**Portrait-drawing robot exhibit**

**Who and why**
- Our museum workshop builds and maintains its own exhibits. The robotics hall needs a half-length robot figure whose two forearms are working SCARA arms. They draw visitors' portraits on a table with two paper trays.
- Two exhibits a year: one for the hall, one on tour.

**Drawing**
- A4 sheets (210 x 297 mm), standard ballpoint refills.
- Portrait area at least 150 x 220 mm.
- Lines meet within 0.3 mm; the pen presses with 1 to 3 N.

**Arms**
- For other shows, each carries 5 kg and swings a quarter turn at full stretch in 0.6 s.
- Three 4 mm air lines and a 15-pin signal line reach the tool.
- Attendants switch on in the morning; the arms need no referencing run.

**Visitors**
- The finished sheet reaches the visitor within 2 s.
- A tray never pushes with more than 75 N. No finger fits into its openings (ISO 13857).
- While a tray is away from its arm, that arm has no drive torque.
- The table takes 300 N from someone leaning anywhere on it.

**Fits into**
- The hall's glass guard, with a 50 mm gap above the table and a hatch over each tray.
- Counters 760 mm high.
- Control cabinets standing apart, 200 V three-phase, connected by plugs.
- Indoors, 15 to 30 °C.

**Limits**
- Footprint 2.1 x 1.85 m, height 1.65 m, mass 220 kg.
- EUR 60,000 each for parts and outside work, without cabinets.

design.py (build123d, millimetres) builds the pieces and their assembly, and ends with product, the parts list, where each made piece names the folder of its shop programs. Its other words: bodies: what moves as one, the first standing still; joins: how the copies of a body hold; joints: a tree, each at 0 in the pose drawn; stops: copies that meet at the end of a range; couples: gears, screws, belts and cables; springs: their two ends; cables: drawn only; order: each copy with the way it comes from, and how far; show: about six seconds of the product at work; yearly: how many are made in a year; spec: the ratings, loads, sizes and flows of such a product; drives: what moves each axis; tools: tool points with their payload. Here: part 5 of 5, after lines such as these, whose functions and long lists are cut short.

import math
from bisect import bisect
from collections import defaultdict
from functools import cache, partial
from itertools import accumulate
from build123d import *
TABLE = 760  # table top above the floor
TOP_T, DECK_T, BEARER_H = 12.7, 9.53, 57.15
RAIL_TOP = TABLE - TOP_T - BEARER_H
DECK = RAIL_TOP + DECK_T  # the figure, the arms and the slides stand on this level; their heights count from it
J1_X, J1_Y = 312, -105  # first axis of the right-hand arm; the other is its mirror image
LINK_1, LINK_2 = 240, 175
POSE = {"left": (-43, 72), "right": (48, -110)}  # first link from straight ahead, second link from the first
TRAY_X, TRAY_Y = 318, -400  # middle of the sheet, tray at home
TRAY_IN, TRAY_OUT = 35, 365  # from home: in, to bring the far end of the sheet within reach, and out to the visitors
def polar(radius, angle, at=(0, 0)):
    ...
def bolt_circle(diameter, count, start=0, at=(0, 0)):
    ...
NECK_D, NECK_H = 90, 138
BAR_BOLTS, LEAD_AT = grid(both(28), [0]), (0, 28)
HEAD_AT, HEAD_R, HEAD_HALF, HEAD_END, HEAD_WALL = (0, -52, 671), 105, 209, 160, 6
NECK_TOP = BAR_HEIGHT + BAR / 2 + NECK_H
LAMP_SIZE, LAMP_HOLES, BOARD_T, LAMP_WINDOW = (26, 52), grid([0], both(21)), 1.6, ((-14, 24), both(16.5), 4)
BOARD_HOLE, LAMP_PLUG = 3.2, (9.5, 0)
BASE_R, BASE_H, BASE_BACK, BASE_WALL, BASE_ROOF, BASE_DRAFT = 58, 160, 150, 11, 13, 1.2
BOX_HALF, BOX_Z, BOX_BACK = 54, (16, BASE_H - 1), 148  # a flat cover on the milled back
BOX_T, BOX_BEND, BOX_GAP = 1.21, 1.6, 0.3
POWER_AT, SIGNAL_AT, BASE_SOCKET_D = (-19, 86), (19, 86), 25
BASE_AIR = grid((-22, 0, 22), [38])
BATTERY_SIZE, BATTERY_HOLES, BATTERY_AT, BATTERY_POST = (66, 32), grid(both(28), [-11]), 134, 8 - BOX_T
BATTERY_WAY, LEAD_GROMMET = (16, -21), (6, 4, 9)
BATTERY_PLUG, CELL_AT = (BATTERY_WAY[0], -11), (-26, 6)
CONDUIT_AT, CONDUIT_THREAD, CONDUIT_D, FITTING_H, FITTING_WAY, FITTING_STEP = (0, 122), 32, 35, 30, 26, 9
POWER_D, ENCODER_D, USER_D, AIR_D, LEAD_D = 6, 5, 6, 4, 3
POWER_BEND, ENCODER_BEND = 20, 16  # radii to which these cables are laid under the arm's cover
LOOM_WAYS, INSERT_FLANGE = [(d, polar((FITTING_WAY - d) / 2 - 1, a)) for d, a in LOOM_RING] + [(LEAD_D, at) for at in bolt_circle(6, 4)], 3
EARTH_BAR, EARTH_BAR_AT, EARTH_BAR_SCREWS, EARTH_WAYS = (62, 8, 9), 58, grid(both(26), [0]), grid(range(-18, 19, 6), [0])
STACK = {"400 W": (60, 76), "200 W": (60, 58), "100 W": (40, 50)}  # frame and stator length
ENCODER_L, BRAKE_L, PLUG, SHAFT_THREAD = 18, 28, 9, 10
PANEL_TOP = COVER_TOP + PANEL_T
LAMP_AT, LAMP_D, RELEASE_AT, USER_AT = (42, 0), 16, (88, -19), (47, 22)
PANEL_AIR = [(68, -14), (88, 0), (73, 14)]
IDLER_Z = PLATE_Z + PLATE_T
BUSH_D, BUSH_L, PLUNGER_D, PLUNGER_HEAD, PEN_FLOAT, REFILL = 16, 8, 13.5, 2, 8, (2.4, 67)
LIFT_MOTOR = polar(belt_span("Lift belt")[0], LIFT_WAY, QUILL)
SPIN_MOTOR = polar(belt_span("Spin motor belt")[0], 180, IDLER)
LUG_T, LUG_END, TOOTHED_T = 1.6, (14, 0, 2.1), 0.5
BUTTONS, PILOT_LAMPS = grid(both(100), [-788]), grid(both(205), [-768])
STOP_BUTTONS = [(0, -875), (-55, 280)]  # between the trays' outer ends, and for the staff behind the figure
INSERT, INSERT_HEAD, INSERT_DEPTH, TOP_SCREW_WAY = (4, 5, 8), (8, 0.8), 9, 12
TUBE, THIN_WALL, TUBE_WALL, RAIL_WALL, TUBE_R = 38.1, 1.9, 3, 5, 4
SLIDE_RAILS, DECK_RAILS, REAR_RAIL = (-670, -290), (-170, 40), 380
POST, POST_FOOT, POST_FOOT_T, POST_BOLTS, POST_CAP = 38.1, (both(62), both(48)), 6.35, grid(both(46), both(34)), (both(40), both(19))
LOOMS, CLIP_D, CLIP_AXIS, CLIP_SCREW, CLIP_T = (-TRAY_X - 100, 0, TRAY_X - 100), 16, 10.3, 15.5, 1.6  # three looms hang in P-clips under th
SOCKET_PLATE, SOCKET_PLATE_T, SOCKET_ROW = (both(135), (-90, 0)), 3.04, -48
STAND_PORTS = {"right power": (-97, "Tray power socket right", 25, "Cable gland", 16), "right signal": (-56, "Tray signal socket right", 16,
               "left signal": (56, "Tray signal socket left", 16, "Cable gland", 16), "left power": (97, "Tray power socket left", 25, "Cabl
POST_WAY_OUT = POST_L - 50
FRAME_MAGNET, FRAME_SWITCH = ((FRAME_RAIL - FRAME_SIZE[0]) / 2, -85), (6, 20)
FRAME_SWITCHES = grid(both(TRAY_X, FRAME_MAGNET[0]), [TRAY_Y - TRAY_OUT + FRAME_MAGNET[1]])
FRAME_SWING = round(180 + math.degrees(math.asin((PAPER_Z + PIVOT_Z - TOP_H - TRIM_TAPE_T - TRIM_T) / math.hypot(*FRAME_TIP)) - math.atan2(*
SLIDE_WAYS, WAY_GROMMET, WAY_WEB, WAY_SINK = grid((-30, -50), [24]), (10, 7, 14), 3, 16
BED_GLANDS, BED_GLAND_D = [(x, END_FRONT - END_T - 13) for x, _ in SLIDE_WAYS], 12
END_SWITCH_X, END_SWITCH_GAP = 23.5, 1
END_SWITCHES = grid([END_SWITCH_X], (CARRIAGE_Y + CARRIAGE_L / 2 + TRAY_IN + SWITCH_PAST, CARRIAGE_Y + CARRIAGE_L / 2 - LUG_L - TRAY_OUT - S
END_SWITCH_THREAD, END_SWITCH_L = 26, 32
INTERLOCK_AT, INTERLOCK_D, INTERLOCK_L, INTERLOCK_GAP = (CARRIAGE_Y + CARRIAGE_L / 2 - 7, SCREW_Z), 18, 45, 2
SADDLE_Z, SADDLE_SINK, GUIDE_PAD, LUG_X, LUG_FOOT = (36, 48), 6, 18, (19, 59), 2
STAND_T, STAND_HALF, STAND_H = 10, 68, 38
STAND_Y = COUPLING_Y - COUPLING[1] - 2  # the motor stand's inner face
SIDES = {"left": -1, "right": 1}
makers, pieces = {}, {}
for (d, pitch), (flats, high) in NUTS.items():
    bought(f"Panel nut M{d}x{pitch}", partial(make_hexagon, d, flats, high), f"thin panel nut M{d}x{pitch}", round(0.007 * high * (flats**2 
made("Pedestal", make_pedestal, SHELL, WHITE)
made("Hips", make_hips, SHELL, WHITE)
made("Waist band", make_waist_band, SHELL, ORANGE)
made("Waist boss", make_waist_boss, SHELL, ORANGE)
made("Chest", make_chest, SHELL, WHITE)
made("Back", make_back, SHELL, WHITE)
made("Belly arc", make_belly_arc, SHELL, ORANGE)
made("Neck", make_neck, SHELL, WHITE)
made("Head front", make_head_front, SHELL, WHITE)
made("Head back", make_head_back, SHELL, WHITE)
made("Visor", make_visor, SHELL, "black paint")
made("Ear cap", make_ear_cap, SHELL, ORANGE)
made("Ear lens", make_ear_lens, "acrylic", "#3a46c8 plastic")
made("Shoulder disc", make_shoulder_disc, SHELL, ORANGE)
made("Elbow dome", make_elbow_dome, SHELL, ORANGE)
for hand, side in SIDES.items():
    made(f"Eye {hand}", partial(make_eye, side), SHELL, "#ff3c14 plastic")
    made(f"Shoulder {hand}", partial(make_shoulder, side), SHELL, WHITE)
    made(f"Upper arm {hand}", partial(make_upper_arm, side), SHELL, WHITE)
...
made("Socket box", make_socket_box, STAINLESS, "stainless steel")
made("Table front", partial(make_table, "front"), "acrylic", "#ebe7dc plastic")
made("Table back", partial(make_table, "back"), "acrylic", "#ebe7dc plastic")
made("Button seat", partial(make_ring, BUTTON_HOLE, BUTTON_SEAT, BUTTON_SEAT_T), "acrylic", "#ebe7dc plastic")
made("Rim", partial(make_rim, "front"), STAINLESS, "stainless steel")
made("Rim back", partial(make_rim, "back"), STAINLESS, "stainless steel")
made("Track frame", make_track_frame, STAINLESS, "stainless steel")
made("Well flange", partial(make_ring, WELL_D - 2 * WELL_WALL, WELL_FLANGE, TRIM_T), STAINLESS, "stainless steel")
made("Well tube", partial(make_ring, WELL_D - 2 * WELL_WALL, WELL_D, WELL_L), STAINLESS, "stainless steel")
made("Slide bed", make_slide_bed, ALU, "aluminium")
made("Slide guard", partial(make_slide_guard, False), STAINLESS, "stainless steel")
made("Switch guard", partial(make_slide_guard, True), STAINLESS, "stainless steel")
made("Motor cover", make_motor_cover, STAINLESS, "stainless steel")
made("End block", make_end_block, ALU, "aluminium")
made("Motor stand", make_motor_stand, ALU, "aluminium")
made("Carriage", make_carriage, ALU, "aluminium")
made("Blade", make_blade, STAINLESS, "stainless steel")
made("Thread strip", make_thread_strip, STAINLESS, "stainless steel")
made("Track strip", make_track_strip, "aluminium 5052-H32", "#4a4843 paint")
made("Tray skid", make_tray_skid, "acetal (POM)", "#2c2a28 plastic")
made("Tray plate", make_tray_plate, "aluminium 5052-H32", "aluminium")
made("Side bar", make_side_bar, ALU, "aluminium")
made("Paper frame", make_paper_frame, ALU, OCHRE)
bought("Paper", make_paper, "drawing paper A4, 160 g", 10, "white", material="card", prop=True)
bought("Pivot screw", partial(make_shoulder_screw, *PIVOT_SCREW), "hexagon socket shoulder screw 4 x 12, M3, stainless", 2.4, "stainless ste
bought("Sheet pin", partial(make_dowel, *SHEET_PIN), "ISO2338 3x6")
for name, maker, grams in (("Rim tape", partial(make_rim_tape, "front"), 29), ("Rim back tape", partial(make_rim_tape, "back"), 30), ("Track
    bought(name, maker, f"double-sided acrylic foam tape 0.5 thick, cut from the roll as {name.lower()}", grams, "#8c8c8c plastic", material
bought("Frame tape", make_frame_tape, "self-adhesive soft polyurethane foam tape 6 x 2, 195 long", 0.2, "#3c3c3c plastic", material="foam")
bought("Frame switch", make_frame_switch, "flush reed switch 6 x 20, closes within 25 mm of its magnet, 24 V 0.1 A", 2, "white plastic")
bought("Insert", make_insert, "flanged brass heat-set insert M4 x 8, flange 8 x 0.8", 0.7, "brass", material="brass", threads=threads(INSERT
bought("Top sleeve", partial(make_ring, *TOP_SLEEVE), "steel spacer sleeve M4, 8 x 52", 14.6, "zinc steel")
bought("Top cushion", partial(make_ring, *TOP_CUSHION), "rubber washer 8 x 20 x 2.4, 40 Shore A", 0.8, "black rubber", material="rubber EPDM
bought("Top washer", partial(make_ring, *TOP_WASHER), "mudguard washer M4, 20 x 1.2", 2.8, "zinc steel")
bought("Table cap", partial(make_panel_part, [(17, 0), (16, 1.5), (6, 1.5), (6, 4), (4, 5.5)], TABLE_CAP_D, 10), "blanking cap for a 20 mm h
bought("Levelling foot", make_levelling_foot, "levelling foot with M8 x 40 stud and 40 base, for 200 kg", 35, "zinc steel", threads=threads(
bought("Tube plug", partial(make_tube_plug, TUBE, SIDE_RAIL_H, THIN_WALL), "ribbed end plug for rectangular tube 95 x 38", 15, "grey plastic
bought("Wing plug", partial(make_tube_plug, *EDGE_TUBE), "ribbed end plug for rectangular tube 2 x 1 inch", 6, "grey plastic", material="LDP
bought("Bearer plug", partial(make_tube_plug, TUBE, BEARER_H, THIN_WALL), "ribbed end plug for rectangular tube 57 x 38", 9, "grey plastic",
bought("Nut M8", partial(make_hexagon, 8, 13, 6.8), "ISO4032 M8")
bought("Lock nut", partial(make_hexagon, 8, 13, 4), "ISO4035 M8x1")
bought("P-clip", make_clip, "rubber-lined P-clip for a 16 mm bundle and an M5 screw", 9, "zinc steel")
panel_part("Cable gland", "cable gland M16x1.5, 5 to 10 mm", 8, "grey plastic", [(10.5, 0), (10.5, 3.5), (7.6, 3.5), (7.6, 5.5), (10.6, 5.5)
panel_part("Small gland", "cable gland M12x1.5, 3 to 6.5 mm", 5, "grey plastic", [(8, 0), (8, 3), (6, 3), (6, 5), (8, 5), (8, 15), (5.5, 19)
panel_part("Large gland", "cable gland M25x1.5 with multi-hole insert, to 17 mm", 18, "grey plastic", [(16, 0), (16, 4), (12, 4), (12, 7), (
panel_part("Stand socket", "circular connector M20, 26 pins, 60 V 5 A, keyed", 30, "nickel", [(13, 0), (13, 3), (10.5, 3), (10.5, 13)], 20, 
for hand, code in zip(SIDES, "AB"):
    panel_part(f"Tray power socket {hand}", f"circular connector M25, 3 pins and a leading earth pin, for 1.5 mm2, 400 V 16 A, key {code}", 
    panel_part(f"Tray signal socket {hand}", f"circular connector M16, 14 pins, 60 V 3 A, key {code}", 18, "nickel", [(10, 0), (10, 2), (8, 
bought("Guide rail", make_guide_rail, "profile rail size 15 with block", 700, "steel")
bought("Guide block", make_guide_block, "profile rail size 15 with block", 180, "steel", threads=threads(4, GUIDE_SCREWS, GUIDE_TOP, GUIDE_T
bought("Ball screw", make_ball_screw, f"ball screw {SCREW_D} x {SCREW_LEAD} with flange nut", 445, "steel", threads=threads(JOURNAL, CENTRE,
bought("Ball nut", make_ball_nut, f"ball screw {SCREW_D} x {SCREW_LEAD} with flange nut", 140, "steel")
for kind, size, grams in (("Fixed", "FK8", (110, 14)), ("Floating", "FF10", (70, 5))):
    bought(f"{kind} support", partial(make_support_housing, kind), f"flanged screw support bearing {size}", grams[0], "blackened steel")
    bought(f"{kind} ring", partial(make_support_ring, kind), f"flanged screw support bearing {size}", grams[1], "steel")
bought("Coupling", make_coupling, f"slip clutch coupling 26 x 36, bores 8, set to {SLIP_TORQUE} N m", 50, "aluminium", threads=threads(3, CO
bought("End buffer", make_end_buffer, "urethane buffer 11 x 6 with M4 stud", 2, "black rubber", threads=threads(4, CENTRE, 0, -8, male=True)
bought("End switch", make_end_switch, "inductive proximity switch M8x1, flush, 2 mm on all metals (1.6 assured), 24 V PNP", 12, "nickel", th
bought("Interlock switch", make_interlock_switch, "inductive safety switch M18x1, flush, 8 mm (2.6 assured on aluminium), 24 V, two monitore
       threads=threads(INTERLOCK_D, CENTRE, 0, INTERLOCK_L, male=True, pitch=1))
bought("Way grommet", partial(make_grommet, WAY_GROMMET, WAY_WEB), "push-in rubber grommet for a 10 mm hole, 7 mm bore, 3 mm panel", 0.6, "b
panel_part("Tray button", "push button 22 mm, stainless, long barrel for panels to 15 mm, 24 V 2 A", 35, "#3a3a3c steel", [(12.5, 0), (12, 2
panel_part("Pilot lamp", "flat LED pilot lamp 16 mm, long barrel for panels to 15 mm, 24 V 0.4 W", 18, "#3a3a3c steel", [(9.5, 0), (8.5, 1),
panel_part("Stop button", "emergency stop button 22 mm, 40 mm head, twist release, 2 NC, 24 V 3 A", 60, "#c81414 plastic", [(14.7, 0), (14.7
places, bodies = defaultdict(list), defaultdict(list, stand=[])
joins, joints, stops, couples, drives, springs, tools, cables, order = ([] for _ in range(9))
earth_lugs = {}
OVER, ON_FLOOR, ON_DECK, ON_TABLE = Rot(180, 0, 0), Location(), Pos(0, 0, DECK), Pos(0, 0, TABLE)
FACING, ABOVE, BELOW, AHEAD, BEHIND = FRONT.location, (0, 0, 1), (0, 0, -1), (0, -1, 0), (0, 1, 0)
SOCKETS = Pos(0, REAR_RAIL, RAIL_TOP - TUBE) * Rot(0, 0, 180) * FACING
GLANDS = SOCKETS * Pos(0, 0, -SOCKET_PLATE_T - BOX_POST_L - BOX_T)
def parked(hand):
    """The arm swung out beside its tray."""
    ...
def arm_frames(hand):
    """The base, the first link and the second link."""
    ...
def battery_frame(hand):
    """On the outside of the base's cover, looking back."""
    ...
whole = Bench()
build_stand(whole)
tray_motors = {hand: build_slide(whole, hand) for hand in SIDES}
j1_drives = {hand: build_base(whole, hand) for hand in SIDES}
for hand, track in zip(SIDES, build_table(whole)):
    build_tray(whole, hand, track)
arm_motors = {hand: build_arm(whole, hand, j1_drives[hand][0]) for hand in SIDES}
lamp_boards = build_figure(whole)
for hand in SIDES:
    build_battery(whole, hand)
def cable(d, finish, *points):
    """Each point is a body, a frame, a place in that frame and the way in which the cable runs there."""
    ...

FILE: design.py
def twin(*points):
    """A red and a black wire, side by side."""
    for finish, shift in (("red rubber", 0.6), (LEAD, -0.6)):
        cable(1.4, finish, *((on, Pos(shift, shift, shift) * frame, at, way) for on, frame, at, way in points))


# Electrics. The controllers stand in a cabinet of their own; the cables end at the sockets of the two bases and of the stand.
# 200 V three-phase, through a 10 A breaker an arm, an earth-leakage trip and the safety relay's two contactors to ten servo drives:
#   J1 400 W (2.8 A), J2 200 W (1.6 A), lift, spin and trays 100 W (0.9 A, 2.8 A peak). Each drive limits its motor's current and trips on overload.
#   J1's drive is set to 1.25 A lasting and 2.7 A peak, J2's to 1.05 and 2.25 A: these give the reducers' ratings, 34 and 74, and 16 and 34 N m.
#   Motor cables are screened robot cable, 4 x 0.5 mm2 with ETFE cores of 1.4, 6 across; encoder cables 3 pairs of 0.14 mm2, 5 across; the user line 15 x 0.08 mm2, 6 across.
#   A base's power socket carries 12 phases, the brake's pair and one earth. That earth goes to the earth bar, which bonds the cover and takes the four motor cables'
#   earth cores and screens, and the wires to the lugs in the base and on the second link (1.5 mm2, 3 across).
#   Each tray's power socket carries three phases and an earth, which also bonds the welded stand at a lug in the socket box, and the slide's bed at a lug under it.
# 5 V, 0.2 A from each drive to its absolute encoder; on each base a 3.6 V cell on the battery board keeps four encoders counting.
#   The cell is changed under its own cap with the 5 V on. An arm that has lost its counts finds the motor turn at its stops, the lift first and at the upper one, and the zero within that turn from the encoder.
#   The trays have no cell: they find their rear switch before each portrait, which also makes good a slip of the coupling.
# 24 V, fused 2 A: each lift brake 0.3 A from its drive's brake output or through the release button; arm lamps and pilot lamps 20 mA;
#   four end switches, two frame switches and two tray buttons to the controller's inputs. A button starts its tray from the outer end only if the frame switch is closed there;
#   under way and in homing that switch isn't asked: the catch on the tray holds the frame shut.
#   Both stop buttons, and the door switch of the room's guard, each have two channels to the safety relay, which brakes and then cuts all ten drives.
#   Each tray's interlock switch (20 mA) has two channels to the safe torque off of its arm's four drives: once the tray leaves, that arm has no torque and its brake is on.
# 12 V, fused 1 A: four lamp boards, 60 mA each, up the figure's post.
# Three air tubes an arm run from base to port panel for a gripper; the pen needs none, and they are drawn solid
# Zones in each controller: over the table the quill goes no lower than 5.5 into the pen's float of 8, and its drive pushes down with 40 N at most; each quill keeps 60 from the middle plane unless the other arm is parked;
#   with J1 inward of straight ahead, the second link points at most 70 inward of straight ahead, clear of the figure; it never points more than 230 outward, clear of its base and conduit.
# The room's glass screen crosses the table over the tracks' ends, 215 beyond the arms' sweep and 50 above the top. The trays come out under it, to the buttons and the front stop button;
#   a hatch over each track lets the frame swing open. Its switch, and a light barrier behind the gap that is muted for a passing tray, are in series with the door switch.
#   Screen and barrier stand on posts of their own; like the cabinet they are left out
POWER, STOP_LEAD, SIGNAL, LEAD, EARTH, AIR = "#e07818 rubber", "#d8c018 rubber", "#2c8a46 rubber", "black rubber", "#9ac020 rubber", "#2a62c8 plastic"
RIGHT, LEFT = (1, 0, 0), (-1, 0, 0)
CONDUIT_ARCH = [((32, 157, 350), (0.1, 0.05, 1)), ((50, 130, 490), (0.2, -0.45, 1)), ((105, -30, 608), (0.45, -1, 0))]  # for the right arm, from its first axis


def plug(on, face, power, part="stator"):
    """The end of a cable at a servo's plug, which it enters from the servo's side."""
    frame, length = STACK[power]
    depth = {"stator": length - 9, "brake": length + BRAKE_L - 8, "encoder": length + ENCODER_L - 8, "braked encoder": length + BRAKE_L + ENCODER_L - 8}[part]
    return on, face, (0, frame / 2 + PLUG, -depth), AHEAD


def earth_end(name):
    on, place = earth_lugs[name]
    return on, place, LUG_END, LEFT

def wire_arm(hand):
    side, (base, _, link), two, motors = SIDES[hand], arm_frames(hand), f"{hand} link 2", arm_motors[hand]
    wall = BOX_BACK + BOX_T - 12

    def conduit(u=0, v=0, low=BASE_H - 11, high=PANEL_TOP - 11):
        arch = [(on, base, (side * x + u, y + v * k, z + v * (1 - k)), (side * a, b, c)) for on, k, ((x, y, z), (a, b, c)) in zip(("stand", "stand", f"{hand} link 1"), (1, 0.9, 0), CONDUIT_ARCH)]
        level = Pos(link.position)
        return [("stand", base, (u, CONDUIT_AT[1] + v, low), ABOVE), ("stand", base, (u, CONDUIT_AT[1] + v, BASE_H + FITTING_H), ABOVE), *arch,
                (two, level, (u, -v, PANEL_TOP + FITTING_H), BELOW), (two, level, (u, -v, high), BELOW)]

    def socket(at, u=0, w=0):
        return "stand", base, (at[0] + u, wall, at[1] + w), AHEAD

    def bar(way):
        return "stand", base, (EARTH_WAYS[way][0], BOX_BACK - EARTH_BAR[2], EARTH_BAR_AT), AHEAD

    def via(*points):
        return [(two, link, at, way) for at, way in points]

    def to_j2(part, bend):
        on, face, (_, y, z), _ = plug(two, motors["J2"], "200 W", part)
        return [(on, face, (-8 - bend, y - PLUG / 2, z - bend), ABOVE), (on, face, (-8, y - PLUG / 2, z), RIGHT)]

    def to_spin(part, bend):
        end = plug(two, motors["spin"], "100 W", part)
        x, y, z = SPIN_MOTOR[0] + end[2][1], SPIN_MOTOR[1], IDLER_Z - end[2][2]
        return [*via(((48, -24, z + 2 * bend), RIGHT), ((x, y, z + 2 * bend), RIGHT), ((x + bend, y, z + bend), BELOW)), end]

    def to_lift(part, bend=POWER_BEND):
        end = plug(two, motors["lift"], "100 W", part)
        x, y, z = LIFT_MOTOR[0] + end[2][1], LIFT_MOTOR[1], IDLER_Z - end[2][2]
        return [*via(((55, -5, 380), RIGHT), ((x, y - 2 * bend, z), RIGHT), ((x + bend, y - bend, z), BEHIND)), end]

    def to_panel(at, length, bend=14, way=0):
        return via(((*polar(-bend, way, at), PANEL_TOP - length - bend), (*polar(1, way), 0)), ((*at, PANEL_TOP - length), ABOVE))

    to_earth = [*via(((-8, 36, 378), (0, 1, -1)), ((-12, 42, 345), BELOW), ((4, 50, 298), (0.3, 0.1, -1))), earth_end(two)]
    # The conduit is corrugated and turns in its fittings; it is drawn smooth
    cable(CONDUIT_D, "#d2741e plastic", *conduit(low=BASE_H + FITTING_STEP + INSERT_FLANGE, high=PANEL_TOP + FITTING_STEP + INSERT_FLANGE))
    cable(LEAD_D, EARTH, bar(0), ("stand", base, (-22, wall - 13, 70), ABOVE), (*socket(POWER_AT, -5, -4)[:3], BEHIND))
    cable(LEAD_D, EARTH, bar(1), ("stand", base, (-36, 70, 100), (0, -1, 0.5)), earth_end(f"{hand} base"))
    cable(POWER_D, POWER, socket(POWER_AT, 0, -5), plug("stand", j1_drives[hand][1], "400 W"))
    cable(ENCODER_D, SIGNAL, socket(SIGNAL_AT, 0, -4), plug("stand", j1_drives[hand][1], "400 W", "encoder"))
    twin(*fixed(battery_frame(hand), ((*BATTERY_PLUG, BATTERY_POST + BOARD_T + 6), ABOVE), ((*BATTERY_WAY, BATTERY_POST + BOARD_T + 6), BELOW), ((*BATTERY_WAY, -8), BELOW)), (*socket(SIGNAL_AT, -6, 7)[:3], BEHIND))
    air = [(AIR, socket(start), to_panel(end, 12, 3 * AIR_D)) for start, end in zip(BASE_AIR, PANEL_AIR)]
    runs = [(POWER, socket(POWER_AT, 5, 2), to_j2("stator", POWER_BEND + POWER_D)), (POWER, socket(POWER_AT, 0, 6), to_spin("stator", POWER_BEND)), (POWER, socket(POWER_AT, -5, 2), to_lift("stator")),
            (SIGNAL, socket(SIGNAL_AT, 5, 0), to_j2("encoder", ENCODER_BEND)), (SIGNAL, socket(SIGNAL_AT, 0, 5), to_spin("encoder", ENCODER_BEND)), (SIGNAL, socket(SIGNAL_AT, -5, 0), to_lift("braked encoder")),
            *air, (LEAD, socket(SIGNAL_AT), to_panel(USER_AT, 9, POWER_BEND, 25)),
            (LEAD, socket(SIGNAL_AT, -4, 5), to_panel(LAMP_AT, 16)), (LEAD, socket(POWER_AT), to_lift("brake")), (EARTH, bar(3), to_earth), (LEAD, socket(SIGNAL_AT, 4, 5), to_panel(RELEASE_AT, 18))]
    for (finish, start, end), (d, (u, v)) in zip(runs, LOOM_WAYS):  # each hangs in a bight, so that the cover can be drawn back
        cable(d, finish, start, ("stand", base, (1.5 * u, CONDUIT_AT[1] - 18 + v, 108), ABOVE), *conduit(u, v), *end)


LOOM = RAIL_TOP - TUBE - CLIP_AXIS  # the level at which cables run under the stand


def fixed(frame, *points):
    return [("stand", frame, at, way) for at, way in points]


def along_loom(port, lane, last, shift=0):
    """From a socket through its gland, and forward through its loom's clips as far as the rail at last."""
    x, (u, w) = STAND_PORTS[port][0], lane
    loom = LOOMS[1 + (x < 0) - (x > 0)] + shift
    clips = [((loom + u, y + end, LOOM + w), AHEAD) for y in sorted(SLIDE_RAILS + DECK_RAILS, reverse=True) if y >= last for end in (10, -10)]
    return fixed(SOCKETS, ((x - u, SOCKET_ROW + w, -12), BELOW)) + fixed(GLANDS, ((x - u, SOCKET_ROW + w, -30), BELOW)) + fixed(ON_FLOOR, *clips)


def wire_slide(hand):
    side, power, signal = SIDES[hand], f"{hand} power", f"{hand} signal"
    bed, low, beside = ON_DECK * Pos(side * TRAY_X, 0, 0), LOOM - DECK, -3 * side
    lanes = [polar(3.45, angle) for angle in range(90, 271, 60)]
    runs = (POWER_D, POWER, "stator", along_loom(power, (0, -1.6), SLIDE_RAILS[0], 4.7 * side)), (ENCODER_D, SIGNAL, "encoder", along_loom(signal, (2.4, 0), SLIDE_RAILS[0], beside))
    for (d, finish, part, start), (x, y), (_, z), dip in zip(runs, BED_GLANDS, SLIDE_WAYS, (10, 0)):
        within = fixed(bed, ((x - 20, y + 20, low - dip), (1, -1, 0)), ((x, y, -DECK_T - 20), ABOVE), ((x, y, 0), ABOVE), ((x, y - z, z), AHEAD), ((x, STAND_Y - STAND_T, z), AHEAD))
        cable(d, finish, *start, *within, plug("stand", tray_motors[hand], "100 W", part))
    for (x, y), lane, last in zip(END_SWITCHES, (lanes[3], lanes[0]), (DECK_RAILS[0], SLIDE_RAILS[0])):
        cable(LEAD_D, LEAD, *along_loom(signal, lane, last, beside), *fixed(bed, ((x - 40, y, low + 8), RIGHT), ((x, y, LUG_FOOT - END_SWITCH_GAP - END_SWITCH_L), ABOVE)))
    cable(LEAD_D, LEAD, *along_loom(signal, lanes[2], SLIDE_RAILS[0], beside), *fixed(ON_TABLE, ((*FRAME_SWITCHES[side > 0], INSERT_DEPTH - TOP_T - FRAME_SWITCH[1]), ABOVE)))
    (y, z), x = INTERLOCK_AT, LUG_X[1] + INTERLOCK_GAP + INTERLOCK_L
    to_switch = fixed(bed, ((-60, y + 78, low), RIGHT), ((x - 10, y + 78, low), RIGHT), ((x + 18, y + 65, -DECK_T), ABOVE), ((x + 18, y + 18, z), AHEAD), ((x, y, z), LEFT))
    cable(LEAD_D, STOP_LEAD, *along_loom(signal, lanes[1], DECK_RAILS[0], beside), *to_switch)
    cable(LEAD_D, EARTH, *along_loom(power, (0, 3), SLIDE_RAILS[1], 4.7 * side), earth_end(f"{hand} bed"))
    x = STAND_PORTS[power][0]
    cable(LEAD_D, EARTH, *fixed(SOCKETS, ((x, SOCKET_ROW + 7, -12), BELOW), ((x + 8 * side, SOCKET_ROW + 18, -25), (side, 1, 0))), earth_end(f"{hand} tray"))


def wire_table():
    for (x, y), length, lane in zip(BUTTONS + PILOT_LAMPS, (30, 30, 26, 26), bolt_circle(13, 4, 45)):
        twin(*along_loom("table", lane, SLIDE_RAILS[0]), *fixed(ON_FLOOR, ((x, y, TABLE - length), ABOVE)))
    front, (x, y) = STOP_BUTTONS
    cable(5, STOP_LEAD, *along_loom("table", (2.6, 0), SLIDE_RAILS[0]), *fixed(ON_FLOOR, ((*front, TABLE - 47), ABOVE)))
    cable(5, STOP_LEAD, *along_loom("table", (-2.6, 0), REAR_RAIL), *fixed(ON_FLOOR, ((x / 2, y - 15, LOOM - 20), (-1, 0, 1)), ((x, y, TABLE - 47), ABOVE)))


def wire_lamps():
    head, way_out, plug_x = ON_DECK * Pos(*HEAD_AT), POST_FOOT_T + POST_WAY_OUT, LAMP_PLUG[0] + 3
    for k, (board, (u, v)) in enumerate(zip(lamp_boards, bolt_circle(5, 4, 45))):
        side = 2 * (k % 2) - 1
        up = fixed(ON_DECK, ((u, v, -DECK_T - 27), ABOVE), ((u, v, way_out - 30), ABOVE), ((u, POST / 2 - 1, way_out - v), BEHIND),
                   ((u, LEAD_AT[1] + v, way_out + 22), ABOVE), ((u, LEAD_AT[1] + v, NECK_TOP - NECK_H + 15), ABOVE), ((8 * side, v, NECK_TOP), ABOVE))
        inside_head = fixed(head, ((side * 40, 10, 10), (side, -1, 0)))
        twin(*along_loom("table", (u, 3.2 * v), DECK_RAILS[1]), *up, *inside_head, *fixed(board, ((plug_x + 6, 0, -12), ABOVE), ((plug_x + 6, 0, -2), ABOVE), ((plug_x, 0, BOARD_T + 2.5), LEFT)))


for hand in SIDES:
    wire_arm(hand)
    wire_slide(hand)
wire_table()
wire_lamps()


def pen_at(hand, x, y):
    """Joint values that bring the pen to a point of its sheet, measured from the middle; for the far half the tray comes in."""
    side, tray = SIDES[hand], -TRAY_IN * (y < 0)
    across, ahead = side * (TRAY_X - J1_X) + x, J1_Y - TRAY_Y - y + tray
    second = math.copysign(math.acos((across**2 + ahead**2 - LINK_1**2 - LINK_2**2) / (2 * LINK_1 * LINK_2)), POSE[hand][1])
    first = math.atan2(across, ahead) - math.atan2(LINK_2 * math.sin(second), LINK_1 + LINK_2 * math.cos(second))
    return {f"{hand} J1": round(math.degrees(first) - POSE[hand][0], 1), f"{hand} J2": round(math.degrees(second) - POSE[hand][1], 1), f"{hand} tray": tray}


def on_both(**values):
    return {f"{hand} {joint}": value for hand in SIDES for joint, value in values.items()}


PORTRAIT = [(-60, 0), (0, 80), (60, 0), (0, -120), (-60, 0)]
show = [{"light": True, "seconds": 0.2}, {"move": on_both(lift=-PEN_FLOAT / 2, pen=PEN_FLOAT / 2), "seconds": 0.2},
        *({"move": pen_at("left", x, y) | pen_at("right", -x, y), "seconds": 0.45} for x, y in PORTRAIT),
        {"move": on_both(lift=50, pen=0), "seconds": 0.3}, {"move": parked("left") | parked("right") | on_both(spin=180), "seconds": 0.5}, {"move": on_both(tray=TRAY_OUT), "seconds": 1.1},
        *({"move": on_both(**{"paper frame": angle}), "seconds": 0.7} for angle in (FRAME_SWING, 0)),
        {"move": on_both(tray=0), "seconds": 1.6}, {"move": on_both(J1=0, J2=0, spin=0), "seconds": 0.8}, {"move": on_both(lift=0), "seconds": 0.4}]

if __name__ == "__main__":
    piece = {name: make() for name, make in makers.items()}
    assembly = Compound(children=[
        *[place * piece["Panel nut M10x1"] for place in places["Panel nut M10x1"]],  # Panel nut M10x1
        *[place * piece["Panel nut M12x1"] for place in places["Panel nut M12x1"]],  # Panel nut M12x1
        *[place * piece["Panel nut M16x1"] for place in places["Panel nut M16x1"]],  # Panel nut M16x1
        *[place * piece["Panel nut M16x1.5"] for place in places["Panel nut M16x1.5"]],  # Panel nut M16x1.5
        *[place * piece["Panel nut M18x1"] for place in places["Panel nut M18x1"]],  # Panel nut M18x1
        *[place * piece["Panel nut M20x1.5"] for place in places["Panel nut M20x1.5"]],  # Panel nut M20x1.5
        *[place * piece["Panel nut M22x1"] for place in places["Panel nut M22x1"]],  # Panel nut M22x1
        *[place * piece["Panel nut M22x1.5"] for place in places["Panel nut M22x1.5"]],  # Panel nut M22x1.5
        *[place * piece["Panel nut M25x1.5"] for place in places["Panel nut M25x1.5"]],  # Panel nut M25x1.5
        *[place * piece["Panel nut M32x1.5"] for place in places["Panel nut M32x1.5"]],  # Panel nut M32x1.5
        *[place * piece["Pedestal"] for place in places["Pedestal"]],  # Pedestal
        *[place * piece["Hips"] for place in places["Hips"]],  # Hips
        *[place * piece["Waist band"] for place in places["Waist band"]],  # Waist band
        *[place * piece["Waist boss"] for place in places["Waist boss"]],  # Waist boss
        *[place * piece["Chest"] for place in places["Chest"]],  # Chest
        *[place * piece["Back"] for place in places["Back"]],  # Back
        *[place * piece["Belly arc"] for place in places["Belly arc"]],  # Belly arc
        *[place * piece["Neck"] for place in places["Neck"]],  # Neck
        *[place * piece["Head front"] for place in places["Head front"]],  # Head front
        *[place * piece["Head back"] for place in places["Head back"]],  # Head back
        *[place * piece["Visor"] for place in places["Visor"]],  # Visor
        *[place * piece["Ear cap"] for place in places["Ear cap"]],  # Ear cap
        *[place * piece["Ear lens"] for place in places["Ear lens"]],  # Ear lens
        *[place * piece["Shoulder disc"] for place in places["Shoulder disc"]],  # Shoulder disc
        *[place * piece["Elbow dome"] for place in places["Elbow dome"]],  # Elbow dome
        *[place * piece["Eye left"] for place in places["Eye left"]],  # Eye left
        *[place * piece["Shoulder left"] for place in places["Shoulder left"]],  # Shoulder left
        *[place * piece["Upper arm left"] for place in places["Upper arm left"]],  # Upper arm left
        *[place * piece["Elbow collar left"] for place in places["Elbow collar left"]],  # Elbow collar left
        *[place * piece["Eye right"] for place in places["Eye right"]],  # Eye right
        *[place * piece["Shoulder right"] for place in places["Shoulder right"]],  # Shoulder right
        *[place * piece["Upper arm right"] for place in places["Upper arm right"]],  # Upper arm right
        *[place * piece["Elbow collar right"] for place in places["Elbow collar right"]],  # Elbow collar right
        *[place * piece["Lamp board"] for place in places["Lamp board"]],  # Lamp board
        *[place * piece["Post foot"] for place in places["Post foot"]],  # Post foot
        *[place * piece["Post"] for place in places["Post"]],  # Post
        *[place * piece["Post cap"] for place in places["Post cap"]],  # Post cap
        *[place * piece["Crossbar"] for place in places["Crossbar"]],  # Crossbar
        *[place * piece["Magnet"] for place in places["Magnet"]],  # Magnet
        *[place * piece["Grommet"] for place in places["Grommet"]],  # Grommet
        *[place * piece["Base"] for place in places["Base"]],  # Base
        *[place * piece["Base cover"] for place in places["Base cover"]],  # Base cover
        *[place * piece["Battery board"] for place in places["Battery board"]],  # Battery board
        *[place * piece["Battery cap"] for place in places["Battery cap"]],  # Battery cap
        *[place * piece["Lead grommet"] for place in places["Lead grommet"]],  # Lead grommet
        *[place * piece["Reducer housing"] for place in places["Reducer housing"]],  # Reducer housing
        *[place * piece["Motor flange"] for place in places["Motor flange"]],  # Motor flange
        *[place * piece["Stop block"] for place in places["Stop block"]],  # Stop block
        *[place * piece["Link 1"] for place in places["Link 1"]],  # Link 1
        *[place * piece["Link 2"] for place in places["Link 2"]],  # Link 2
        *[place * piece["Arm cover"] for place in places["Arm cover"]],  # Arm cover
        *[place * piece["Nose cap"] for place in places["Nose cap"]],  # Nose cap
        *[place * piece["Port panel"] for place in places["Port panel"]],  # Port panel
        *[place * piece["Lift plate"] for place in places["Lift plate"]],  # Lift plate
        *[place * piece["Spin plate"] for place in places["Spin plate"]],  # Spin plate
        *[place * piece["Nut plate"] for place in places["Nut plate"]],  # Nut plate
        *[place * piece["Nut post"] for place in places["Nut post"]],  # Nut post
        *[place * piece["Idler housing"] for place in places["Idler housing"]],  # Idler housing
        *[place * piece["Idler shaft"] for place in places["Idler shaft"]],  # Idler shaft
        *[place * piece["Idler spacer"] for place in places["Idler spacer"]],  # Idler spacer
        *[place * piece["Stop collar"] for place in places["Stop collar"]],  # Stop collar
        *[place * piece["Pen holder"] for place in places["Pen holder"]],  # Pen holder
        *[place * piece["Pen bush"] for place in places["Pen bush"]],  # Pen bush
        *[place * piece["Tail bush"] for place in places["Tail bush"]],  # Tail bush
        *[place * piece["Pen plunger"] for place in places["Pen plunger"]],  # Pen plunger
        *[place * piece["Pen spring"] for place in places["Pen spring"]],  # Pen spring
        *[place * piece["Refill"] for place in places["Refill"]],  # Refill
        *[place * piece["J1 output hub"] for place in places["J1 output hub"]],  # J1 output hub
        *[place * piece["J1 cup washer"] for place in places["J1 cup washer"]],  # J1 cup washer
        *[place * piece["J1 friction shim"] for place in places["J1 friction shim"]],  # J1 friction shim
        *[place * piece["J1 circular spline"] for place in places["J1 circular spline"]],  # J1 circular spline
        *[place * piece["J1 flexspline"] for place in places["J1 flexspline"]],  # J1 flexspline
        *[place * piece["J1 wave generator"] for place in places["J1 wave generator"]],  # J1 wave generator
        *[place * piece["J2 output hub"] for place in places["J2 output hub"]],  # J2 output hub
        *[place * piece["J2 cup washer"] for place in places["J2 cup washer"]],  # J2 cup washer
        *[place * piece["J2 friction shim"] for place in places["J2 friction shim"]],  # J2 friction shim
        *[place * piece["J2 circular spline"] for place in places["J2 circular spline"]],  # J2 circular spline
        *[place * piece["J2 flexspline"] for place in places["J2 flexspline"]],  # J2 flexspline
        *[place * piece["J2 wave generator"] for place in places["J2 wave generator"]],  # J2 wave generator
        *[place * piece["J1 stator"] for place in places["J1 stator"]],  # J1 stator
        *[place * piece["J1 rotor"] for place in places["J1 rotor"]],  # J1 rotor
        *[place * piece["J1 encoder"] for place in places["J1 encoder"]],  # J1 encoder
        *[place * piece["J2 stator"] for place in places["J2 stator"]],  # J2 stator
        *[place * piece["J2 rotor"] for place in places["J2 rotor"]],  # J2 rotor
        *[place * piece["J2 encoder"] for place in places["J2 encoder"]],  # J2 encoder
        *[place * piece["Lift stator"] for place in places["Lift stator"]],  # Lift stator
        *[place * piece["Lift rotor"] for place in places["Lift rotor"]],  # Lift rotor
        *[place * piece["Lift encoder"] for place in places["Lift encoder"]],  # Lift encoder
        *[place * piece["Lift brake"] for place in places["Lift brake"]],  # Lift brake
        *[place * piece["Servo stator"] for place in places["Servo stator"]],  # Servo stator
        *[place * piece["Servo rotor"] for place in places["Servo rotor"]],  # Servo rotor
        *[place * piece["Servo encoder"] for place in places["Servo encoder"]],  # Servo encoder
        *[place * piece["Bearing outer ring"] for place in places["Bearing outer ring"]],  # Bearing outer ring
        *[place * piece["Bearing inner ring"] for place in places["Bearing inner ring"]],  # Bearing inner ring
        *[place * piece["Flange seal"] for place in places["Flange seal"]],  # Flange seal
        *[place * piece["Motor seal"] for place in places["Motor seal"]],  # Motor seal
        *[place * piece["End washer"] for place in places["End washer"]],  # End washer

        *[place * piece["Stop pad"] for place in places["Stop pad"]],  # Stop pad
        *[place * piece["Earth lug"] for place in places["Earth lug"]],  # Earth lug
        *[place * piece["Toothed washer"] for place in places["Toothed washer"]],  # Toothed washer
        *[place * piece["Earth bar"] for place in places["Earth bar"]],  # Earth bar
        *[place * piece["Quill bumper"] for place in places["Quill bumper"]],  # Quill bumper
        *[place * piece["Dowel"] for place in places["Dowel"]],  # Dowel
        *[place * piece["Slide dowel"] for place in places["Slide dowel"]],  # Slide dowel
        *[place * piece["Washer M4"] for place in places["Washer M4"]],  # Washer M4
        *[place * piece["Washer M5"] for place in places["Washer M5"]],  # Washer M5
        *[place * piece["Washer M6"] for place in places["Washer M6"]],  # Washer M6
        *[place * piece["Sleeve 6"] for place in places["Sleeve 6"]],  # Sleeve 6
        *[place * piece["Sleeve 9"] for place in places["Sleeve 9"]],  # Sleeve 9
        *[place * piece["Sleeve 23"] for place in places["Sleeve 23"]],  # Sleeve 23
        *[place * piece["Pillar"] for place in places["Pillar"]],  # Pillar
        *[place * piece["Spacer"] for place in places["Spacer"]],  # Spacer
        *[place * piece["Box post"] for place in places["Box post"]],  # Box post
        *[place * piece["Standoff"] for place in places["Standoff"]],  # Standoff
        *[place * piece["Idler bearing outer"] for place in places["Idler bearing outer"]],  # Idler bearing outer
        *[place * piece["Idler bearing inner"] for place in places["Idler bearing inner"]],  # Idler bearing inner
        *[place * piece["Spline nut ring"] for place in places["Spline nut ring"]],  # Spline nut ring
        *[place * piece["Spline nut"] for place in places["Spline nut"]],  # Spline nut
        *[place * piece["Screw nut ring"] for place in places["Screw nut ring"]],  # Screw nut ring
        *[place * piece["Screw nut"] for place in places["Screw nut"]],  # Screw nut
        *[place * piece["Quill"] for place in places["Quill"]],  # Quill
        *[place * piece["Lift belt"] for place in places["Lift belt"]],  # Lift belt
        *[place * piece["Pulley 48x9"] for place in places["Pulley 48x9"]],  # Pulley 48x9
        *[place * piece["Pulley 32x9"] for place in places["Pulley 32x9"]],  # Pulley 32x9
        *[place * piece["Spin belt"] for place in places["Spin belt"]],  # Spin belt
        *[place * piece["Pulley 64x15"] for place in places["Pulley 64x15"]],  # Pulley 64x15
        *[place * piece["Pulley 16x15"] for place in places["Pulley 16x15"]],  # Pulley 16x15
        *[place * piece["Spin motor belt"] for place in places["Spin motor belt"]],  # Spin motor belt
        *[place * piece["Pulley 40x9"] for place in places["Pulley 40x9"]],  # Pulley 40x9
        *[place * piece["Pulley 16x9"] for place in places["Pulley 16x9"]],  # Pulley 16x9
        *[place * piece["Loom clamp"] for place in places["Loom clamp"]],  # Loom clamp
        *[place * piece["Conduit fitting"] for place in places["Conduit fitting"]],  # Conduit fitting
        *[place * piece["User socket"] for place in places["User socket"]],  # User socket
        *[place * piece["Arm lamp"] for place in places["Arm lamp"]],  # Arm lamp
        *[place * piece["Release button"] for place in places["Release button"]],  # Release button
        *[place * piece["Air fitting"] for place in places["Air fitting"]],  # Air fitting
        *[place * piece["Power socket"] for place in places["Power socket"]],  # Power socket
        *[place * piece["Signal socket"] for place in places["Signal socket"]],  # Signal socket
        *[place * piece["Leg"] for place in places["Leg"]],  # Leg
        *[place * piece["Leg cap"] for place in places["Leg cap"]],  # Leg cap
        *[place * piece["Side rail"] for place in places["Side rail"]],  # Side rail
        *[place * piece["Slide rail"] for place in places["Slide rail"]],  # Slide rail
        *[place * piece["Deck rail"] for place in places["Deck rail"]],  # Deck rail
        *[place * piece["Cross rail"] for place in places["Cross rail"]],  # Cross rail
        *[place * piece["Bearer"] for place in places["Bearer"]],  # Bearer
        *[place * piece["Centre bearer"] for place in places["Centre bearer"]],  # Centre bearer
        *[place * piece["Edge rail"] for place in places["Edge rail"]],  # Edge rail
        *[place * piece["Outrigger"] for place in places["Outrigger"]],  # Outrigger
        *[place * piece["Wing rail"] for place in places["Wing rail"]],  # Wing rail
        *[place * piece["Deck"] for place in places["Deck"]],  # Deck
        *[place * piece["Socket plate"] for place in places["Socket plate"]],  # Socket plate
        *[place * piece["Socket box"] for place in places["Socket box"]],  # Socket box
        *[place * piece["Table front"] for place in places["Table front"]],  # Table front
        *[place * piece["Table back"] for place in places["Table back"]],  # Table back
        *[place * piece["Button seat"] for place in places["Button seat"]],  # Button seat
        *[place * piece["Rim"] for place in places["Rim"]],  # Rim
        *[place * piece["Rim back"] for place in places["Rim back"]],  # Rim back
        *[place * piece["Track frame"] for place in places["Track frame"]],  # Track frame
        *[place * piece["Rim tape"] for place in places["Rim tape"]],  # Rim tape
        *[place * piece["Rim back tape"] for place in places["Rim back tape"]],  # Rim back tape
        *[place * piece["Track tape"] for place in places["Track tape"]],  # Track tape
        *[place * piece["Well flange"] for place in places["Well flange"]],  # Well flange
        *[place * piece["Well tube"] for place in places["Well tube"]],  # Well tube
        *[place * piece["Slide bed"] for place in places["Slide bed"]],  # Slide bed
        *[place * piece["Slide guard"] for place in places["Slide guard"]],  # Slide guard
        *[place * piece["Switch guard"] for place in places["Switch guard"]],  # Switch guard
        *[place * piece["Motor cover"] for place in places["Motor cover"]],  # Motor cover
        *[place * piece["End block"] for place in places["End block"]],  # End block
        *[place * piece["Motor stand"] for place in places["Motor stand"]],  # Motor stand
        *[place * piece["Carriage"] for place in places["Carriage"]],  # Carriage
        *[place * piece["Blade"] for place in places["Blade"]],  # Blade
        *[place * piece["Thread strip"] for place in places["Thread strip"]],  # Thread strip
        *[place * piece["Track strip"] for place in places["Track strip"]],  # Track strip
        *[place * piece["Tray skid"] for place in places["Tray skid"]],  # Tray skid
        *[place * piece["Tray plate"] for place in places["Tray plate"]],  # Tray plate
        *[place * piece["Side bar"] for place in places["Side bar"]],  # Side bar
        *[place * piece["Paper frame"] for place in places["Paper frame"]],  # Paper frame
        *[place * piece["Paper"] for place in places["Paper"]],  # Paper
        *[place * piece["Pivot screw"] for place in places["Pivot screw"]],  # Pivot screw
        *[place * piece["Sheet pin"] for place in places["Sheet pin"]],  # Sheet pin
        *[place * piece["Frame tape"] for place in places["Frame tape"]],  # Frame tape
        *[place * piece["Frame switch"] for place in places["Frame switch"]],  # Frame switch
        *[place * piece["Insert"] for place in places["Insert"]],  # Insert
        *[place * piece["Top sleeve"] for place in places["Top sleeve"]],  # Top sleeve
        *[place * piece["Top cushion"] for place in places["Top cushion"]],  # Top cushion
        *[place * piece["Top washer"] for place in places["Top washer"]],  # Top washer
        *[place * piece["Table cap"] for place in places["Table cap"]],  # Table cap
        *[place * piece["Levelling foot"] for place in places["Levelling foot"]],  # Levelling foot
        *[place * piece["Tube plug"] for place in places["Tube plug"]],  # Tube plug
        *[place * piece["Wing plug"] for place in places["Wing plug"]],  # Wing plug
        *[place * piece["Bearer plug"] for place in places["Bearer plug"]],  # Bearer plug
        *[place * piece["Nut M8"] for place in places["Nut M8"]],  # Nut M8
        *[place * piece["Lock nut"] for place in places["Lock nut"]],  # Lock nut
        *[place * piece["P-clip"] for place in places["P-clip"]],  # P-clip
        *[place * piece["Cable gland"] for place in places["Cable gland"]],  # Cable gland
        *[place * piece["Small gland"] for place in places["Small gland"]],  # Small gland
        *[place * piece["Large gland"] for place in places["Large gland"]],  # Large gland
        *[place * piece["Stand socket"] for place in places["Stand socket"]],  # Stand socket
        *[place * piece["Tray power socket left"] for place in places["Tray power socket left"]],  # Tray power socket left
        *[place * piece["Tray signal socket left"] for place in places["Tray signal socket left"]],  # Tray signal socket left
        *[place * piece["Tray power socket right"] for place in places["Tray power socket right"]],  # Tray power socket right
        *[place * piece["Tray signal socket right"] for place in places["Tray signal socket right"]],  # Tray signal socket right
        *[place * piece["Guide rail"] for place in places["Guide rail"]],  # Guide rail
        *[place * piece["Guide block"] for place in places["Guide block"]],  # Guide block
        *[place * piece["Ball screw"] for place in places["Ball screw"]],  # Ball screw
        *[place * piece["Ball nut"] for place in places["Ball nut"]],  # Ball nut
        *[place * piece["Fixed support"] for place in places["Fixed support"]],  # Fixed support
        *[place * piece["Fixed ring"] for place in places["Fixed ring"]],  # Fixed ring
        *[place * piece["Floating support"] for place in places["Floating support"]],  # Floating support
        *[place * piece["Floating ring"] for place in places["Floating ring"]],  # Floating ring
        *[place * piece["Coupling"] for place in places["Coupling"]],  # Coupling
        *[place * piece["End buffer"] for place in places["End buffer"]],  # End buffer
        *[place * piece["End switch"] for place in places["End switch"]],  # End switch
        *[place * piece["Interlock switch"] for place in places["Interlock switch"]],  # Interlock switch
        *[place * piece["Way grommet"] for place in places["Way grommet"]],  # Way grommet
        *[place * piece["Tray button"] for place in places["Tray button"]],  # Tray button
        *[place * piece["Pilot lamp"] for place in places["Pilot lamp"]],  # Pilot lamp
        *[place * piece["Stop button"] for place in places["Stop button"]],  # Stop button
        *[place * piece["Cap screw M4x8"] for place in places["Cap screw M4x8"]],  # Cap screw M4x8
        *[place * piece["Button screw M4x8"] for place in places["Button screw M4x8"]],  # Button screw M4x8
        *[place * piece["Button screw M5x8"] for place in places["Button screw M5x8"]],  # Button screw M5x8
        *[place * piece["Cap screw M4x16"] for place in places["Cap screw M4x16"]],  # Cap screw M4x16
        *[place * piece["Cap screw M4x20"] for place in places["Cap screw M4x20"]],  # Cap screw M4x20
        *[place * piece["Cap screw M3x16"] for place in places["Cap screw M3x16"]],  # Cap screw M3x16
        *[place * piece["Cap screw M4x12"] for place in places["Cap screw M4x12"]],  # Cap screw M4x12
        *[place * piece["Set screw M3x5"] for place in places["Set screw M3x5"]],  # Set screw M3x5
        *[place * piece["Countersunk screw M3x16"] for place in places["Countersunk screw M3x16"]],  # Countersunk screw M3x16
        *[place * piece["Button screw M4x12"] for place in places["Button screw M4x12"]],  # Button screw M4x12
        *[place * piece["Button screw M3x8"] for place in places["Button screw M3x8"]],  # Button screw M3x8
        *[place * piece["Button screw M3x10"] for place in places["Button screw M3x10"]],  # Button screw M3x10
        *[place * piece["Cap screw M5x50"] for place in places["Cap screw M5x50"]],  # Cap screw M5x50
        *[place * piece["Cap screw M3x12"] for place in places["Cap screw M3x12"]],  # Cap screw M3x12
        *[place * piece["Cap screw M3x14"] for place in places["Cap screw M3x14"]],  # Cap screw M3x14
        *[place * piece["Button screw M4x10"] for place in places["Button screw M4x10"]],  # Button screw M4x10
        *[place * piece["Cap screw M8x20"] for place in places["Cap screw M8x20"]],  # Cap screw M8x20
        *[place * piece["Cap screw M4x60"] for place in places["Cap screw M4x60"]],  # Cap screw M4x60
        *[place * piece["Countersunk screw M3x12"] for place in places["Countersunk screw M3x12"]],  # Countersunk screw M3x12
        *[place * piece["Button screw M3x14"] for place in places["Button screw M3x14"]],  # Button screw M3x14
        *[place * piece["Countersunk screw M3x8"] for place in places["Countersunk screw M3x8"]],  # Countersunk screw M3x8
        *[place * piece["Cap screw M4x14"] for place in places["Cap screw M4x14"]],  # Cap screw M4x14
        *[place * piece["Button screw M4x14"] for place in places["Button screw M4x14"]],  # Button screw M4x14
        *[place * piece["Cap screw M4x10"] for place in places["Cap screw M4x10"]],  # Cap screw M4x10
        *[place * piece["Set screw M3x4"] for place in places["Set screw M3x4"]],  # Set screw M3x4
        *[place * piece["Cap screw M3x8"] for place in places["Cap screw M3x8"]],  # Cap screw M3x8
        *[place * piece["Cap screw M4x35"] for place in places["Cap screw M4x35"]],  # Cap screw M4x35
        *[place * piece["Button screw M3x5"] for place in places["Button screw M3x5"]],  # Button screw M3x5
        *[place * piece["Button screw M3x6"] for place in places["Button screw M3x6"]],  # Button screw M3x6
        *[place * piece["Cap screw M3x6"] for place in places["Cap screw M3x6"]],  # Cap screw M3x6
        *[place * piece["Cap screw M4x25"] for place in places["Cap screw M4x25"]],  # Cap screw M4x25
        *[place * piece["Cap screw M6x14"] for place in places["Cap screw M6x14"]],  # Cap screw M6x14
        *[place * piece["Cap screw M6x16"] for place in places["Cap screw M6x16"]],  # Cap screw M6x16
        *[place * piece["Tapping screw 4.2x19"] for place in places["Tapping screw 4.2x19"]],  # Tapping screw 4.2x19
        *[place * piece["Cap screw M6x50"] for place in places["Cap screw M6x50"]],  # Cap screw M6x50
        *[place * piece["Cap screw M6x35"] for place in places["Cap screw M6x35"]],  # Cap screw M6x35
        *[place * piece["Tapping screw 4.2x13"] for place in places["Tapping screw 4.2x13"]],  # Tapping screw 4.2x13
        *[place * piece["Tapping screw 2.9x9.5"] for place in places["Tapping screw 2.9x9.5"]],  # Tapping screw 2.9x9.5
    ])

product = {
    "name": "Portrait-drawing exhibit robot with two SCARA arms",
    "yearly": 2,
    "pieces": pieces,
    "bodies": dict(bodies),
    "joins": joins,
    "joints": joints,
    "stops": stops,
    "couples": couples,
    "springs": springs,
    "drives": drives,
    "tools": tools,
    "cables": cables,
    "order": order,
    "show": show,
    "spec": {"grams": 200000},
}
